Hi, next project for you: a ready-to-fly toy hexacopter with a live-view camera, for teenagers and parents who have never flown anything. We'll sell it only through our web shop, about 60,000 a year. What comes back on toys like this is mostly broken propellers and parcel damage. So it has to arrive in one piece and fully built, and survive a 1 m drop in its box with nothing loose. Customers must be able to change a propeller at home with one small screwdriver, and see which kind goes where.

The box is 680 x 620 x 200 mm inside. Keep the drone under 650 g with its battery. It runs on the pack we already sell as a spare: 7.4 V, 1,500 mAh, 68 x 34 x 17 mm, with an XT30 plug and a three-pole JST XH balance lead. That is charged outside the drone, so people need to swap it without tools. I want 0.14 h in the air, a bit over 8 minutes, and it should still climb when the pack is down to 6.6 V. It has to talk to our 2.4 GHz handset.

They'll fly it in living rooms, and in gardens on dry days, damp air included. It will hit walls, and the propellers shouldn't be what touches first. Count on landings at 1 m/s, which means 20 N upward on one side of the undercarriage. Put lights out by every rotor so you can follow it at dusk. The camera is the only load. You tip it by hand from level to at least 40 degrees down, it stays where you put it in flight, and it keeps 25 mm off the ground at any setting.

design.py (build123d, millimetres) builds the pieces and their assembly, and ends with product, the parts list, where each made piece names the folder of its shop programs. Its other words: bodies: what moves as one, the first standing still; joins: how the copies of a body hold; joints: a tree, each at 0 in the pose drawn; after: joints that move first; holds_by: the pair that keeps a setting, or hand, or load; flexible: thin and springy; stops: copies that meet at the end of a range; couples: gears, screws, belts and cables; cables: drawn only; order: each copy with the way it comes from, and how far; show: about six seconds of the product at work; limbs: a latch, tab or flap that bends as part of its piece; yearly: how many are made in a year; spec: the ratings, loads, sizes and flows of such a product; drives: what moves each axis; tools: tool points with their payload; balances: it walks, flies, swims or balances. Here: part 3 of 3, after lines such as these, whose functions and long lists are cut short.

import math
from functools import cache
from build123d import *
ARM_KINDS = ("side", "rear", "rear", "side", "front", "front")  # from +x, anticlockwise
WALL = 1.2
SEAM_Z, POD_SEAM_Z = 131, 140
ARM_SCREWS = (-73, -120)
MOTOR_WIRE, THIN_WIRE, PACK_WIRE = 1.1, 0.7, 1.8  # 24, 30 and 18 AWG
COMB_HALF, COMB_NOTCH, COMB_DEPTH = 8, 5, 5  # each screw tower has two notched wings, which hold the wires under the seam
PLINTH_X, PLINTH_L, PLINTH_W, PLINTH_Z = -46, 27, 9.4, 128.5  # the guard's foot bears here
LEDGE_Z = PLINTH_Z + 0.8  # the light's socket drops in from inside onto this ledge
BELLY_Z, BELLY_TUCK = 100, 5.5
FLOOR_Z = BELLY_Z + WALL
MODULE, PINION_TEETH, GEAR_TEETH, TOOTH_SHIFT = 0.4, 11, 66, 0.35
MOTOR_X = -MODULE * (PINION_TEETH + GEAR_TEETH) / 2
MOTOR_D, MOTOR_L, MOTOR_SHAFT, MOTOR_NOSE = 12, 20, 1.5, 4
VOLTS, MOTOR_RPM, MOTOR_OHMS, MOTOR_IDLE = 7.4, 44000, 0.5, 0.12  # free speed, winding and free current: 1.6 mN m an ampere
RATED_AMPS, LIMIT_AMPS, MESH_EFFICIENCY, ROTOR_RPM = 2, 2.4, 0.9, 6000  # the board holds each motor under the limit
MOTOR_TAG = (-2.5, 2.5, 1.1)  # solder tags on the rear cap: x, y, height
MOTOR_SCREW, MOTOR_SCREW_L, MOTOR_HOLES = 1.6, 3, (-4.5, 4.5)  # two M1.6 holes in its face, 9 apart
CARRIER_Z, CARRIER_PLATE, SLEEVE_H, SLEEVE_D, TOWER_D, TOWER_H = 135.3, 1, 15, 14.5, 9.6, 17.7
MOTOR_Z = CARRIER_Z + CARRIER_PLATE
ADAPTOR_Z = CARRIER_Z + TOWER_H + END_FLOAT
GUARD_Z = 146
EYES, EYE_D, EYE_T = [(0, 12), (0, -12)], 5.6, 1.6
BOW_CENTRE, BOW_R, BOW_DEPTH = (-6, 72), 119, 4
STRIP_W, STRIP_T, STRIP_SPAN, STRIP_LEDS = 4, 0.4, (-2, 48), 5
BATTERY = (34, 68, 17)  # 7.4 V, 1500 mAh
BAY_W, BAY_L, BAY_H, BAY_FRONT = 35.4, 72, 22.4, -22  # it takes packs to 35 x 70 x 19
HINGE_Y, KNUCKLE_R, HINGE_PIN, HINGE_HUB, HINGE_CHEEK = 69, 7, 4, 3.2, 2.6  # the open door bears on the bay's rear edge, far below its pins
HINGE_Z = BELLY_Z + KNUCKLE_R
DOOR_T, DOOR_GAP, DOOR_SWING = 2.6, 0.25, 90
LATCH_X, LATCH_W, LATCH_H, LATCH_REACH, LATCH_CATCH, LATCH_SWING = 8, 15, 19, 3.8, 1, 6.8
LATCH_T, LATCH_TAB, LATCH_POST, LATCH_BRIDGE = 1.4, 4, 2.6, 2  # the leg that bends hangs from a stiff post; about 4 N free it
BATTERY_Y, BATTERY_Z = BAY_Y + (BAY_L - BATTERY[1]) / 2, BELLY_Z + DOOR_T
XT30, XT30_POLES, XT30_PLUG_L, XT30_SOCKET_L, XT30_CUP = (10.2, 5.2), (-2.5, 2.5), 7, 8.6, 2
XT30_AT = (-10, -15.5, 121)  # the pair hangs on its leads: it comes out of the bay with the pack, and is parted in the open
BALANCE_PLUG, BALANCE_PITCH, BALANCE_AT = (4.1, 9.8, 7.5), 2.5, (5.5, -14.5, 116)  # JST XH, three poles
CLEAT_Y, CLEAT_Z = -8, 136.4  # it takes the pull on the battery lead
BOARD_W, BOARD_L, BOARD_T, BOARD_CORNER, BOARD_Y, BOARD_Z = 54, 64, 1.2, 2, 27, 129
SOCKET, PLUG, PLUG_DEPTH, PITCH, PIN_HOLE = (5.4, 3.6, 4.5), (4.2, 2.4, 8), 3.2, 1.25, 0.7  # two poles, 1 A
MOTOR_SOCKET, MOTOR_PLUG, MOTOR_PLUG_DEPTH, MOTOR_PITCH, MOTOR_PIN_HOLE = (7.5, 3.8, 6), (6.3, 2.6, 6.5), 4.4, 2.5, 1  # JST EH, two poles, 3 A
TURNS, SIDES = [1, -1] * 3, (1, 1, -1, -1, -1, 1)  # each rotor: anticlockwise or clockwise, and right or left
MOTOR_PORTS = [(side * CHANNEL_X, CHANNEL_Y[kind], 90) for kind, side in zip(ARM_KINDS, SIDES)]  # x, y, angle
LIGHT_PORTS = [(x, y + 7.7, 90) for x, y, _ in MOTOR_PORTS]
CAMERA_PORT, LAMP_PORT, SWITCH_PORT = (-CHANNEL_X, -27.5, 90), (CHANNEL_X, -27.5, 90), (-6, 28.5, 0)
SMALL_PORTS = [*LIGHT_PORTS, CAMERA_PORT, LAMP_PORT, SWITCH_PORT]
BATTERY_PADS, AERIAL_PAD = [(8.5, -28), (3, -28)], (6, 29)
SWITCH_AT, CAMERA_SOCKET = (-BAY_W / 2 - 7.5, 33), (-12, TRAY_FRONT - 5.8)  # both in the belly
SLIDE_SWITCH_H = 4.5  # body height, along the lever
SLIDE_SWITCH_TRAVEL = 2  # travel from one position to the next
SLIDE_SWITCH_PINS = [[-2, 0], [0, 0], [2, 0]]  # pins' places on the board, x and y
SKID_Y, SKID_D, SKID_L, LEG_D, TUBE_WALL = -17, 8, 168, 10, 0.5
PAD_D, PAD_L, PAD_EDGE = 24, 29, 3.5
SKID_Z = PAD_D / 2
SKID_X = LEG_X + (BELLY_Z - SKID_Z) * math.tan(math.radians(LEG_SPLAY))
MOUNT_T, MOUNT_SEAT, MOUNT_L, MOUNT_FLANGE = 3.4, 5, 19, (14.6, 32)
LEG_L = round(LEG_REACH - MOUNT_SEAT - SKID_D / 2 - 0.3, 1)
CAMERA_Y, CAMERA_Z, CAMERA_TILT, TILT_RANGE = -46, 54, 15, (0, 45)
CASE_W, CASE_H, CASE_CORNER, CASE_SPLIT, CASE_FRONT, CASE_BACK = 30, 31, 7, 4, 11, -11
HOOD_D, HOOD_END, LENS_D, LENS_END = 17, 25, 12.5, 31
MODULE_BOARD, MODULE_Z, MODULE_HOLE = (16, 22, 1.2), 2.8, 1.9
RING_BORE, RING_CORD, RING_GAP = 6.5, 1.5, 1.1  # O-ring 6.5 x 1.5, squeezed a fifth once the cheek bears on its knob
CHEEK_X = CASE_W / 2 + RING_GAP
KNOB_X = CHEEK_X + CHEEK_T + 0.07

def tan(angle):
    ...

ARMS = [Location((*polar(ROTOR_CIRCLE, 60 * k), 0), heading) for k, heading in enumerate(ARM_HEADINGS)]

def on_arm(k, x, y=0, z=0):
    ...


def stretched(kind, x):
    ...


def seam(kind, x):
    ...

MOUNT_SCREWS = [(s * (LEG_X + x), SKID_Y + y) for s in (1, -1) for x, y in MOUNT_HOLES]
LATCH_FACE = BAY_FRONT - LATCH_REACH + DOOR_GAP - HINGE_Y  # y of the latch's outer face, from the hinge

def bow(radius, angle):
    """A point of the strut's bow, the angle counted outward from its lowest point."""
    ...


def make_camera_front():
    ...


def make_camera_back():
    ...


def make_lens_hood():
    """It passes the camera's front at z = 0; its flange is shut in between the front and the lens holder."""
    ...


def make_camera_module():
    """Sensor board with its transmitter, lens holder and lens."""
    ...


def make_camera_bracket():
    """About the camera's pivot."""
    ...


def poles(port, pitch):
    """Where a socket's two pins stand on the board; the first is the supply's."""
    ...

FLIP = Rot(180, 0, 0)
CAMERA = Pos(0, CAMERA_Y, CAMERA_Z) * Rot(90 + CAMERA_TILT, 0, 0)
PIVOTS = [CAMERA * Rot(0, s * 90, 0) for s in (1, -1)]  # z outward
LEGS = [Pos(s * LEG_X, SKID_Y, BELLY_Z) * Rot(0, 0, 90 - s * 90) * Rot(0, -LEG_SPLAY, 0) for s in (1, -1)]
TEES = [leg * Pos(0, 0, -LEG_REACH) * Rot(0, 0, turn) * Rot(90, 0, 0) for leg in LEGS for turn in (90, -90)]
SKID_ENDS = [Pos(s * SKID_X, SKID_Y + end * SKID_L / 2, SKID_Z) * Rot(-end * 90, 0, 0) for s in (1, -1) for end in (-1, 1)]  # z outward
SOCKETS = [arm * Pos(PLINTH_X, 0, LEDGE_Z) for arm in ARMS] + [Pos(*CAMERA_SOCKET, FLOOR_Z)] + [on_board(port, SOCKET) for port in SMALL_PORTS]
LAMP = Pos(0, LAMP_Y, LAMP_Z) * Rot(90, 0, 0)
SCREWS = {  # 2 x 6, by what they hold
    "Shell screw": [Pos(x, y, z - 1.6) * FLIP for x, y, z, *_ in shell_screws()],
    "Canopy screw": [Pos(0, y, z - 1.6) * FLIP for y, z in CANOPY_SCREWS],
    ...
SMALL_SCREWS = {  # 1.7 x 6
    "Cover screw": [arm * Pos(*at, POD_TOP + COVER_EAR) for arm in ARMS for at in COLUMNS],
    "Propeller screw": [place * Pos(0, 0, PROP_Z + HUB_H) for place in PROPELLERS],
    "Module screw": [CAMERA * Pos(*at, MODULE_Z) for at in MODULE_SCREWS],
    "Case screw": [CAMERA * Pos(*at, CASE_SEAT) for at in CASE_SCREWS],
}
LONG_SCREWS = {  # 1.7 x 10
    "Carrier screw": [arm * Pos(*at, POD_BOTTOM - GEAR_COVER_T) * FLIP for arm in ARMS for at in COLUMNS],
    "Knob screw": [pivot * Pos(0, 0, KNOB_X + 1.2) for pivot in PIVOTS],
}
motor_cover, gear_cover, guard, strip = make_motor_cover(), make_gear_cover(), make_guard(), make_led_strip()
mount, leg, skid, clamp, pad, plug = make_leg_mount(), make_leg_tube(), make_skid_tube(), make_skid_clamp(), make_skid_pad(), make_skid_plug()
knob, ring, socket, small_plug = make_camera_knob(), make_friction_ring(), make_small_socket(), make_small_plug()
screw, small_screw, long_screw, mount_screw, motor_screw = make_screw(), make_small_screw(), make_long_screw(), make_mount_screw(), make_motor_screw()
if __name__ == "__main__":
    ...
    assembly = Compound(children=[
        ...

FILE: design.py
        *[arm * Pos(0, 0, GUARD_Z) * strip for arm in ARMS],  # LED strip
        *[place * mount for place in LEGS],  # Leg mount
        *[place * Pos(0, 0, -MOUNT_SEAT - LEG_L) * leg for place in LEGS],  # Leg tube
        *[place * Rot(0, 90, 0) * Pos(0, 0, -SKID_L / 2) * skid for place in TEES[0::2]],  # Skid tube
        *[place * clamp for place in TEES],  # Skid clamp
        *[place * Pos(0, 0, -PAD_L) * pad for place in SKID_ENDS],  # Skid pad
        *[place * plug for place in SKID_ENDS],  # Skid plug
        Pos(0, CAMERA_Y, CAMERA_Z) * make_camera_bracket(),  # Camera bracket-1
        CAMERA * make_camera_back(),  # Camera back-1
        CAMERA * make_camera_front(),  # Camera front-1
        CAMERA * Pos(0, 0, CASE_FRONT) * make_lens_hood(),  # Lens hood-1
        CAMERA * make_camera_module(),  # Camera module-1
        *[pivot * Pos(0, 0, KNOB_X) * knob for pivot in PIVOTS],  # Camera knob
        *[pivot * Pos(0, 0, CHEEK_X - RING_GAP / 2) * ring for pivot in PIVOTS],  # Friction ring
        *[place * screw for places in SCREWS.values() for place in places],  # Screw
        *[place * small_screw for places in SMALL_SCREWS.values() for place in places],  # Small screw
        *[place * long_screw for places in LONG_SCREWS.values() for place in places],  # Long screw
        *[Pos(x, y, BELLY_Z - MOUNT_T) * FLIP * mount_screw for x, y in MOUNT_SCREWS],  # Mount screw
        *[arm * Pos(MOTOR_X, y, CARRIER_Z) * FLIP * motor_screw for arm in ARMS for y in MOTOR_HOLES],  # Motor screw
    ])


# ---------------------------------------------------------------- the product
BLACK, GREY = "#232326 plastic", "#8c8e94 plastic"
RATIO = GEAR_TEETH / PINION_TEETH
MOTOR = f"coreless brushed DC motor 12 x 20, two M1.6 face holes, knurled shaft 1.5, {VOLTS} V, {MOTOR_RPM} rpm free, {MOTOR_OHMS} ohm, 16 W, with leads"
SWITCH = "slide switch SPDT, 8.6 x 4.4, 2 mm travel, lever 4"
ROTORS = range(1, 7)


def made(name, material, finish=BLACK, **more):
    return {name: {"folder": name.lower().replace(" ", "_"), "material": material, "finish": finish, **more}}


def copies(name, numbers):
    return [f"{name}-{n}" for n in numbers]


def screws(use):
    """The copies that hold one thing."""
    for name, table in (("Screw", SCREWS), ("Small screw", SMALL_SCREWS), ("Long screw", LONG_SCREWS)):
        uses = [key for key, places in table.items() for _ in places]
        if use in table:
            return copies(name, [n + 1 for n, key in enumerate(uses) if key == use])


def handed(name, n):
    """The copy at rotor n of a piece that comes in two hands."""
    return f"{name} {'CCW' if TURNS[n - 1] > 0 else 'CW'}-{(n + 1) // 2}"


def propeller(n):
    return handed("Propeller", n)


def way(place, x=0, y=0, z=0):
    """A direction of that place, in the product's frame."""
    return tuple((place * Pos(x, y, z)).position - place.position)


def put(names, direction=(0, 0, 1), travel=40):
    return {"put": [names] if isinstance(names, str) else names, "from": direction, "travel": travel}


BELOW = (0, 0, -1)


def drive_steps(n):
    lower, upper = ([f"Bearing outer ring-{m}", f"Bearing inner ring-{m}"] for m in (2 * n - 1, 2 * n))
    return {"group": f"drive {n}", "steps": [
        {"put": [f"Drive carrier-{n}"]}, put(lower, BELOW), put(upper),
        {"group": f"motor {n}", "steps": [{"put": [f"Motor can-{n}", f"Motor armature-{n}"]}, put(f"Pinion-{n}", BELOW)]}, put(f"@motor {n}"),
        put(copies("Motor screw", (2 * n - 1, 2 * n)), BELOW, 12),
        {"group": f"shaft {n}", "steps": [{"put": [f"Spur gear-{n}"]}, put(f"Rotor shaft-{n}")]}, put(f"@shaft {n}", BELOW), put(handed("Hub adaptor", n))]}


def landing_steps(n):
    down = way(LEGS[n - 1], z=-1)
    steps_ = [{"put": [f"Skid clamp-{2 * n - 1}"]}, *(put(name, way(TEES[2 * n - 1], z=1)) for name in (f"Skid tube-{n}", f"Leg tube-{n}", f"Skid clamp-{2 * n}"))]
    for m in (2 * n - 1, 2 * n):
        out = way(SKID_ENDS[m - 1], z=1)
        steps_ += [put(screws("Clamp screw")[m - 1], way(TEES[m - 1], z=1), 15), put(f"Skid pad-{m}", out), put(f"Skid plug-{m}", out)]
    return [put(f"Leg mount-{n}", BELOW), put(copies("Mount screw", range(4 * n - 3, 4 * n + 1)), BELOW, 14), {"group": f"skid {n}", "steps": steps_},
            put(f"@skid {n}", down, 25), put(screws("Leg screw")[n - 1], way(LEGS[n - 1], y=1), 12)]


LENS = way(CAMERA, z=1)
ON_BOARD = range(len(SOCKETS) - len(SMALL_PORTS) + 1, len(SOCKETS) + 1)  # the numbers of the board's small sockets and plugs
BOARD_SOCKETS = copies("Small socket", ON_BOARD) + copies("Motor socket", ROTORS)
ORDER = [
    {"put": ["Lower shell-1"]}, put("Battery door-1"), put(["Slide switch body-1", "Slide switch lever-1"]),
    {"put": ["Nose lamp-1"], "path": [[0, 7, 0], [0, 0, 30]]}, put(copies("Small socket", range(1, 8))),
    {"group": "board", "steps": [{"put": ["Control board-1"]}, put(BOARD_SOCKETS)]},
    {"group": "tray", "steps": [{"put": ["Battery tray-1"]}, put("Battery cushion-1", BELOW), {"put": ["Battery cushion-2"], "path": [[0, 4, 0], [0, 0, -30]]},
                                put("@board"), put(screws("Board screw")), put("Battery socket-1")]},
    put("@tray"), put(screws("Tray screw"), BELOW),
    *(drive_steps(n) for n in ROTORS), *(put(f"@drive {n}") for n in ROTORS), put(copies("Gear cover", ROTORS), BELOW), put(screws("Carrier screw"), BELOW),
    put(copies("Small plug", ON_BOARD) + copies("Motor plug", ROTORS)),  # the leads are pressed into the combs and plugged in while the shell is open
    {"group": "top", "steps": [{"put": ["Upper shell-1"]}, put("Canopy-1"), put(screws("Canopy screw"), BELOW)]}, put("@top"), put(screws("Shell screw"), BELOW, 45),
    put(copies("Motor cover", ROTORS)), put(screws("Cover screw")),
    *({"group": f"guard {n}", "steps": [{"put": [f"Guard-{n}"]}, put(f"LED strip-{n}", BELOW)]} for n in ROTORS),
    put(copies("Small plug", ROTORS), BELOW, 12),  # while each guard hangs below its arm on the lead's slack
    *({"put": [f"@guard {n}"], "turn": {"at": on_arm(n - 1, -EYE_D / 2, 0, GUARD_Z + 1), "axis": way(ARMS[n - 1], y=-1), "angle": 10},
       "path": [[0, 0, 2.6], way(ARMS[n - 1], x=90)]} for n in ROTORS),
    put(screws("Foot screw"), BELOW), put(screws("Spoke screw")),
    put([propeller(n) for n in ROTORS]), put(screws("Propeller screw")), put(copies("Propeller cap", ROTORS)),
    put("Camera bracket-1", BELOW), put(screws("Bracket screw"), BELOW),
    {"group": "camera", "steps": [{"put": ["Camera back-1"]}, put("Camera module-1", LENS), put(screws("Module screw"), LENS), put("Lens hood-1", LENS), put("Camera front-1", LENS),
                                  put(screws("Case screw"), LENS), put("Friction ring-1", (1, 0, 0), 10), put("Friction ring-2", (-1, 0, 0), 10)]},
    put("@camera", BELOW),
    *(put(name, (s, 0, 0), 20) for n, s in ((1, 1), (2, -1)) for name in (f"Camera knob-{n}", screws("Knob screw")[n - 1])),
    put("Small plug-7", BELOW, 12), *landing_steps(1), *landing_steps(2),
    {**put(["Battery-1", "Battery plug-1", "Balance plug-1"], BELOW, 30), "aside": {name: [0, 0, -75] for name in ("Battery door-1", "latch")}},
]
BEND = 3.3  # a lead's bend radius, in diameters


def cable(d, colour, through):
    return {"d": d, "finish": f"{colour} plastic", "through": [[body, tuple(p), tuple(Vector(w).normalized())] for body, p, w in through]}


def wire(d, colour, corners):
    """A lead that lies along these corners, and is bent round each."""
    spots = [Vector(p) for p in corners]
    ways = [(b - a).normalized() for a, b in zip(spots, spots[1:])]
    through = [(spots[0], ways[0])]
    for corner, before, after in zip(spots[1:], ways, ways[1:]):
        half = before.get_angle(after) / 2
        reach = BEND * d * tan(half)
        middle = corner + (after - before).normalized() * reach * tan(half / 2)
        through += [(corner, before + after)] if half < 10 else [(corner - before * reach, before), (middle, before + after), (corner + after * reach, after)]
    return cable(d, colour, [("frame", p, w) for p, w in through + [(spots[-1], ways[-1])]])


def to_plug(port, n, across, along, motor=False):
    """The last corners of a lead: from that far beside pole n of a socket on the board, over and down into its plug."""
    d, pitch, height = (MOTOR_WIRE, MOTOR_PITCH, MOTOR_SOCKET[2] + MOTOR_PLUG[2] - MOTOR_PLUG_DEPTH) if motor else (THIN_WIRE, PITCH, SOCKET[2] + PLUG[2] - PLUG_DEPTH)
    end = Vector(*poles(port, pitch)[n]) + Vector(0, BOARD_Y, BOARD_Z + BOARD_T + height)
    over = end + Vector(0, 0, BEND * d + 0.1)
    return [over + Vector(across, along), over, end]

def arm_wires(k):
    kind, side, wires = ARM_KINDS[k], SIDES[k], []
    root, lane, across = {"front": (-146, 28.5, 5), "side": (-166, 31.5, 5), "rear": (-172, 31.5, 3.5)}[kind]

    def along(s, drop, port, n, motor):
        """Through both combs, out of the arm's root, along the board's edge and up to the plug."""
        run = [on_arm(k, x, s * COMB_NOTCH, seam(kind, x) - drop) for x in (stretched(kind, x) for x in ARM_SCREWS)]
        if kind == "rear" and s != side:  # here each pair crosses
            drop += -1.3 if motor else 0.8
        run.append(on_arm(k, root, s * 3, SEAM_Z + 3 - drop))
        x, y = side * lane + s * (0.6 if motor else 0.4), min(port[1] + BOARD_Y - 14, 27)
        if kind == "side":
            run.append((x, -10, SEAM_Z + 3 - drop))
        return run + [(x, y, SEAM_Z + 4.5 - drop)] + to_plug(port, n, side * across, -5.5 if motor else -3.5, motor)

    for n, s in enumerate((1, -1)):
        tag, pin, low = MOTOR_Z + MOTOR_L + 0.7, PLINTH_X + s * PITCH / 2, LEDGE_Z + PLUG_DEPTH - PLUG[2]
        run = [(MOTOR_X + MOTOR_TAG[0] - 0.2, MOTOR_TAG[1], tag), (-24, 2.2, tag), (-24, 2.2, 143.8), (PLINTH_X, 3.3, 141)]
        pole, colours = (n, ("red", "blue")) if TURNS[k] > 0 else (1 - n, ("white", "black"))  # a clockwise rotor's leads change places at the motor's tags
        wires.append(wire(MOTOR_WIRE, colours[pole], [on_arm(k, x, s * y, z) for x, y, z in run] + along(s, COMB_DEPTH - 1.4, MOTOR_PORTS[k], pole, True)))
        run = [(pin, 0, LEDGE_Z + SOCKET[2] + 1.5), (pin, 0, 138.6), (-60, 4.4, 136.2)]
        wires.append(wire(THIN_WIRE, ("red", "black")[n], [on_arm(k, x, s * y, z) for x, y, z in run] + along(s, COMB_DEPTH - 0.5, LIGHT_PORTS[k], n, False)))
        end, z = bow(BOW_R - BOW_DEPTH + WALL + STRIP_T, STRIP_SPAN[0])  # the strip's lead has a loop of slack in the guard's heel
        run = [(pin, 0, low), (pin, 0, 121.5), (-51, 1.9, 121.5), (-51, 1.9, 116.3), (-34, 1.9, 115.6), (-22.5, 1, 109), (-16.8, 0.8, GUARD_Z + z - 0.2), (end, 0.8, GUARD_Z + z - 0.2)]
        wires.append(wire(THIN_WIRE, ("red", "black")[n], [on_arm(k, x, s * y, z) for x, y, z in run]))
    return wires


def body_wires():
    wires, pack, exit_z, (mx, my, mz) = [], BATTERY_Y - BATTERY[1] / 2, BATTERY_Z + 3, XT30_AT
    for n, s in enumerate((1, -1)):
        colour, pole, (x, y) = ("red", "black")[n], mx + XT30_POLES[n], BATTERY_PADS[n]
        start, lane, z = ((7, my - 1.9, exit_z - 1.8), (4.5, my, exit_z))[n]
        wires.append(wire(PACK_WIRE, colour, [(start, pack, exit_z), (start, lane, z), (pole, (lane + my) / 2, z), (pole, my, mz - XT30_PLUG_L - XT30_CUP)]))
        loop, y = -37.5 - 1.5 * s, y + BOARD_Y  # this loop is the slack that lets the socket out of the bay
        wires.append(wire(PACK_WIRE, colour, [(pole, my, mz + XT30_SOCKET_L + XT30_CUP), (pole, my, 138), (mx - 1.5 - 1.5 * s, loop, 138), (x, loop, CLEAT_Z), (x, y, CLEAT_Z),
                                              (x, y, BOARD_Z + BOARD_T)]))
        x, y = SWITCH_AT[0], SWITCH_AT[1] + SLIDE_SWITCH_PINS[1 + n][0]
        run = [(x, y, FLOOR_Z + SLIDE_SWITCH_H + 3.2), (x, y, 118 + s), (-22, 63 - s, 118 + s), (-21 - s, 63 - s, 131)]
        wires.append(wire(THIN_WIRE, "red", run + to_plug(SWITCH_PORT, n, -3, 4.5)))
        leg = (LAMP * Pos(-s * 1.25, 0, -4)).position
        wires.append(wire(THIN_WIRE, colour, [leg, leg + Vector(0, 9 + s), (17 - s, -42, 128)] + to_plug(LAMP_PORT, n, -4.5, -3)))
        x, y = CAMERA_SOCKET[0] - s * PITCH / 2, CAMERA_SOCKET[1]
        wires.append(wire(THIN_WIRE, colour, [(x, y, FLOOR_Z + SOCKET[2] + 1.5), (x, y, 127), (-20 - s, -24, 130)] + to_plug(CAMERA_PORT, n, 3.5, -4)))
        inlet = [(CAMERA * Pos(u - s * 0.6, v, w)).position for u, v, w in ((-5, 6, -19), (0, 0, CASE_BACK - 1), (0, 0, MODULE_Z - 4))]
        wires.append(cable(THIN_WIRE, colour, [("frame", (x, y, FLOOR_Z + PLUG_DEPTH - PLUG[2]), BELOW), ("frame", (x + 1, y + 2, 82), (0.1, 0.3, -1)),
                                               ("camera", inlet[0], way(CAMERA, 0.6, -1, 0)), ("camera", inlet[1], LENS), ("camera", inlet[2], LENS)]))
    for k, colour in enumerate(("black", "blue", "red")):  # the balance lead: minus, the tap between the cells, plus
        x, (bx, by, bz) = 10 + 2 * k, BALANCE_AT
        z = bz + (k - 1) * BALANCE_PITCH
        wires.append(wire(MOTOR_WIRE, colour, [(x, pack, exit_z), (x, by, exit_z), (x, by, z), (bx, by, z)]))
    foot = Vector(AERIAL_PAD[0], AERIAL_PAD[1] + BOARD_Y, BOARD_Z + BOARD_T)  # the aerial, whose end is free: a quarter wave at 2.4 GHz
    return wires + [wire(THIN_WIRE, "grey", [foot, foot + Vector(0, 0, 3.8), foot + Vector(0, 28, 3.8)])]


def rotor_torque(amps):
    """N m at a rotor, at this motor current."""
    return round((VOLTS - MOTOR_IDLE * MOTOR_OHMS) / (MOTOR_RPM * math.pi / 30) * (amps - MOTOR_IDLE) * RATIO * MESH_EFFICIENCY, 4)


# Electrics
# Battery rail: 2S pack, 7.4 V, 8 A in flight and 14.9 A at most, by 18 AWG leads, the XT30 pair (15 A) and a 15 A fuse on the board.
#   The pack's own protection board reads its thermistor. It is charged outside, through its three-wire balance lead.
#   Each motor: its own fast 4 A fuse and 35 A MOSFET, with a flyback diode and a 30 milliohm shunt, by two 24 AWG leads and a keyed 3 A plug on the board.
#   With its leads a motor has 0.6 ohm, and would take 12 A at a standstill. The controller reads each shunt in every pulse, ramps each start,
#   holds the motor to 2.4 A, and stops all six if one stays at that limit for half a second under half throttle, as a blocked rotor does.
#   All six sockets have the supply on pin 1 (red or white lead) and the MOSFET on pin 2 (blue or black). The motors of the clockwise rotors
#   have the white and black leads, which are soldered to their tags the other way round.
#   Each LED strip (40 mA) and the nose lamp: behind a 0.5 A resettable fuse and one shared MOSFET, by two 30 AWG leads, with a plug on the board and one under the arm.
#   Camera module (0.2 A): behind the slide switch and a 0.35 A resettable fuse, by two 30 AWG leads, with a plug on the board and one in the belly,
#   which lets go if they are pulled; it has its own transmitter.
# Logic rail: 3.3 V, 60 mA, from the regulator behind a 0.5 A resettable fuse and the slide switch, for controller, inertial chip and radio.
#   With the switch off, pull-down resistors shut every gate and the motors stop. There are no brakes or encoders.
CABLES = [lead for k in range(6) for lead in arm_wires(k)] + body_wires()

product = {
    "name": "FPV camera hexacopter toy drone",
    "yearly": 60000,
    "pieces": {
        **made("Lower shell", "PP"), **made("Upper shell", "PP"), **made("Canopy", "ABS"), **made("Battery tray", "ABS"), **made("Battery door", "ABS"),
        **made("Drive carrier", "PA6"), **made("Pinion", "brass C360", "brass"), **made("Spur gear", "acetal (POM)", "white plastic"),
        **made("Rotor shaft", "stainless steel 304", "steel"), **made("Hub adaptor CCW", "acetal (POM)"), **made("Hub adaptor CW", "acetal (POM)", GREY),
        **made("Propeller CCW", "PP"), **made("Propeller CW", "PP"), **made("Propeller cap", "PP"), **made("Motor cover", "ABS"), **made("Gear cover", "ABS"),
        **made("Guard", "PA6"), **made("Leg mount", "PA6"), **made("Leg tube", "aluminium 6063-T6", "#232326 anodised"),
        **made("Skid tube", "aluminium 6063-T6", "#232326 anodised"), **made("Skid clamp", "ABS"), **made("Skid pad", "foam", "#2c2c2e foam"), **made("Skid plug", "TPE", "#232326 rubber"),
        **made("Camera bracket", "ABS"), **made("Camera back", "ABS"), **made("Camera front", "ABS"), **made("Lens hood", "ABS", GREY), **made("Camera knob", "ABS", GREY),
        **made("Control board", "FR4", "green"), **made("Battery cushion", "foam", "#2c2c2e foam"),
        "Motor can": {"bought": MOTOR, "material": "steel, nickel plated", "finish": "nickel", "grams": 9.5,
                      "threads": [{"male": False, "d": MOTOR_SCREW, "pitch": 0.35, "from": [0, y, 0], "to": [0, y, MOTOR_SCREW_L - 0.2]} for y in MOTOR_HOLES]},
        "Motor armature": {"bought": MOTOR, "material": "copper", "finish": "copper", "grams": 1.5},
        "Bearing outer ring": {"bought": "BEARING 683"},
        "Bearing inner ring": {"bought": "BEARING 683"},
        "Battery": {"bought": "lithium polymer pack 2S, 7.4 V, 1500 mAh, 25C, with balance lead, and protection board with its own thermistor", "material": "lithium polymer", "finish": "aluminium", "grams": 78},
        "Battery socket": {"bought": "XT30 lead socket, 15 A", "material": "PA6", "finish": "yellow plastic", "grams": 0.9},
        "Battery plug": {"bought": "XT30 plug, 15 A", "material": "PA6", "finish": "yellow plastic", "grams": 0.9},
        "Balance plug": {"bought": "JST XH plug, 3 poles, 2.5 mm pitch, 3 A", "material": "PA6", "finish": "white plastic", "grams": 0.3},
        "Motor socket": {"bought": "JST EH board socket, keyed, 2 poles, 2.5 mm pitch, 3 A", "material": "PA6", "finish": "white plastic", "grams": 0.15},
        "Motor plug": {"bought": "JST EH wire plug, keyed, 2 poles, 2.5 mm pitch, 3 A", "material": "PA6", "finish": "white plastic", "grams": 0.15},
        "Small socket": {"bought": "keyed wire socket, 2 poles, 1.25 mm pitch, 1 A", "material": "PA6", "finish": "white plastic", "grams": 0.1},
        "Small plug": {"bought": "keyed wire plug, 2 poles, 1.25 mm pitch, 1 A", "material": "PA6", "finish": "white plastic", "grams": 0.1},
        "Slide switch body": {"bought": SWITCH, "material": "zinc steel", "finish": "zinc steel", "grams": 0.37},
        "Slide switch lever": {"bought": SWITCH, "material": "pom", "finish": "black plastic", "grams": 0.04},
        "Nose lamp": {"bought": "LED 3", "finish": "#3a0d0d plastic"},
        "LED strip": {"bought": "self-adhesive flexible LED strip, 4 mm, 5 LEDs with resistors, 7.4 V, 0.3 W", "material": "PET", "finish": "white plastic", "grams": 0.5, "flexible": True},
        "Camera module": {"bought": "FPV camera module, 2 MP, with lens and 5.8 GHz transmitter, 7.4 V, 1.5 W", "material": "PC", "finish": "black plastic", "grams": 7},
        "Friction ring": {"bought": "ORING 6.5x1.5"},
        "Screw": {"bought": "TAPPING 2x6", "finish": "blackened steel"},
        "Mount screw": {"bought": "TAPPING 2x10", "finish": "blackened steel"},
        "Motor screw": {"bought": "ISO7045 M1.6x3", "finish": "blackened steel"},  # with a thread-locking patch
        "Small screw": {"bought": "TAPPING 1.7x6", "finish": "blackened steel"},
        "Long screw": {"bought": "TAPPING 1.7x10", "finish": "blackened steel"},
    },
    "bodies": {
        "frame": ["Lower shell-1"],
        **{f"rotor {n}": [propeller(n), handed("Hub adaptor", n), *(f"{name}-{n}" for name in ("Rotor shaft", "Spur gear", "Propeller cap")),
                          *copies("Bearing inner ring", (2 * n - 1, 2 * n)), screws("Propeller screw")[n - 1]] for n in ROTORS},
        **{f"motor {n}": [f"Motor armature-{n}", f"Pinion-{n}"] for n in ROTORS},
        "camera": ["Camera back-1", "Camera front-1", "Lens hood-1", "Camera module-1", *copies("Camera knob", (1, 2)), *copies("Friction ring", (1, 2)),
                   *screws("Module screw"), *screws("Case screw"), *screws("Knob screw")],
        "door": ["Battery door-1"],
        "switch": ["Slide switch lever-1"],
    },
    "joins": [
        *([f"{a}-{n}", f"{b}-{n}", "press"] for n in ROTORS for a, b in
          (("Pinion", "Motor armature"), ("Spur gear", "Rotor shaft"))),
        *([handed("Hub adaptor", n), f"Rotor shaft-{n}", "press"] for n in ROTORS),
        *([f"Bearing outer ring-{m}", f"Drive carrier-{n}", "press"] for n in ROTORS for m in (2 * n - 1, 2 * n)),
        *([f"Propeller cap-{n}", propeller(n), "snap"] for n in ROTORS),
        *([f"LED strip-{n}", f"Guard-{n}", "glue"] for n in ROTORS),  # by its own adhesive back
        *([f"Small plug-{n}", f"Small socket-{n}", "press"] for n in range(1, len(SOCKETS) + 1)),  # plugs hold by their spring contacts
        *([f"Motor plug-{n}", f"Motor socket-{n}", "press"] for n in ROTORS),
        *([name, "Control board-1", "solder"] for name in BOARD_SOCKETS),
        *([f"Battery cushion-{n}", "Battery tray-1", "glue"] for n in (1, 2)),  # by their own adhesive backs
        ["Battery plug-1", "Battery socket-1", "press"],
        ["Nose lamp-1", "Lower shell-1", "press"],  # the upper shell's finger keeps it in
        *([f"Leg tube-{n}", f"Leg mount-{n}", "press"] for n in (1, 2)),  # the ribs only centre it: the leg screw's tip, in its hole, keeps it in and from turning
        *([f"{name}-{n}", f"Skid clamp-{2 * n}", "clamp"] for n in (1, 2) for name in ("Leg tube", "Skid tube")),
        *([f"{name}-{m}", f"Skid tube-{(m + 1) // 2}", "press"] for m in range(1, 5) for name in ("Skid pad", "Skid plug")),
    ],
    "joints": [
        *({"name": f"rotor {n}", "type": "hinge", "on": "frame", "moves": f"rotor {n}", "at": on_arm(n - 1, 0, 0, ADAPTOR_Z - TOWER_H / 2), "axis": [0, 0, 1]} for n in ROTORS),
        *({"name": f"motor {n}", "type": "hinge", "on": "frame", "moves": f"motor {n}", "at": on_arm(n - 1, MOTOR_X, 0, MOTOR_Z), "axis": [0, 0, 1]} for n in ROTORS),
        {"name": "camera tilt", "type": "hinge", "on": "frame", "moves": "camera", "at": [0, CAMERA_Y, CAMERA_Z], "axis": [1, 0, 0],
         "range": [angle - CAMERA_TILT for angle in TILT_RANGE], "holds_by": ["Friction ring-1", "Camera bracket-1"]},
        {"name": "door", "type": "hinge", "on": "frame", "moves": "door", "at": [0, HINGE_Y, HINGE_Z], "axis": [1, 0, 0], "range": [0, DOOR_SWING],
         "after": {"latch": LATCH_SWING}, "holds_by": ["latch", "Lower shell-1"]},
        {"name": "switch", "type": "slide", "on": "frame", "moves": "switch", "at": [*SWITCH_AT, FLOOR_Z], "axis": [0, 1, 0], "range": [0, SLIDE_SWITCH_TRAVEL],
         "holds_by": ["Slide switch lever-1", "Slide switch body-1"]},
    ],
    "stops": [{"joint": "camera tilt", "at": angle - CAMERA_TILT, "between": ["Camera knob-1", "Camera bracket-1"]} for angle in TILT_RANGE],
    "limbs": [{"name": "latch", "of": "Battery door-1", "box": [[-BAY_W, LATCH_FACE - 2, -KNUCKLE_R - LATCH_TAB - 1], [BAY_W, LATCH_FACE + LATCH_T + 1, LATCH_H - LATCH_BRIDGE - KNUCKLE_R - 0.5]],
               "at": [LATCH_X, HINGE_Y + LATCH_FACE + 1, BELLY_Z + LATCH_H - LATCH_BRIDGE - 0.5], "axis": [1, 0, 0], "range": [0, LATCH_SWING]}],
    "couples": [{"follows": f"motor {n}", "drive": f"rotor {n}", "ratio": -RATIO, "between": [f"Pinion-{n}", f"Spur gear-{n}"]} for n in ROTORS],
    # A rotor hovers at 4700 rpm with 0.011 N m, for which its motor takes 1.4 A at 5.6 V and loses 1.6 W. At 6000 rpm it lifts 1.45 N with 0.018 N m: 2.2 A at 7.3 V.
    # Full thrust is 1.6 times the weight at 7.4 V, and 1.35 times at 6.6 V.
    "drives": [{"joint": f"rotor {n}", "by": [f"Motor can-{n}", f"Motor armature-{n}"], "rated": rotor_torque(RATED_AMPS), "peak": rotor_torque(LIMIT_AMPS), "speed": ROTOR_RPM * 6}
               for n in ROTORS],
    "tools": [{"on": "Camera module-1", "at": tuple((CAMERA * Pos(0, 0, LENS_END)).position), "payload_kg": 0}],  # the camera is its only load
    "balances": True,
    "cables": CABLES,
    "order": ORDER,
    "show": [
        {"move": {"switch": SLIDE_SWITCH_TRAVEL}, "seconds": 0.4},
        {"light": True, "seconds": 0.4},
        {"move": {**{f"rotor {n}": 720 * TURNS[n - 1] for n in ROTORS}, "camera tilt": -CAMERA_TILT}, "seconds": 1.8},
        {"move": {**{f"rotor {n}": 2160 * TURNS[n - 1] for n in ROTORS}, "camera tilt": TILT_RANGE[1] - CAMERA_TILT}, "seconds": 2, "steady": True},
        {"move": {**{f"rotor {n}": 3240 * TURNS[n - 1] for n in ROTORS}, "camera tilt": 0}, "seconds": 1.6, "steady": True},
    ],
    "spec": {"grams": 500, "volts": VOLTS, "watts": 62, "run_hours": 0.14,
             "loads": [{"on": "Skid tube-1", "newtons": 20, "way": [0, 0, 1], "at": [SKID_X, SKID_Y, SKID_Z]}]},  # a landing at 1 m/s
}
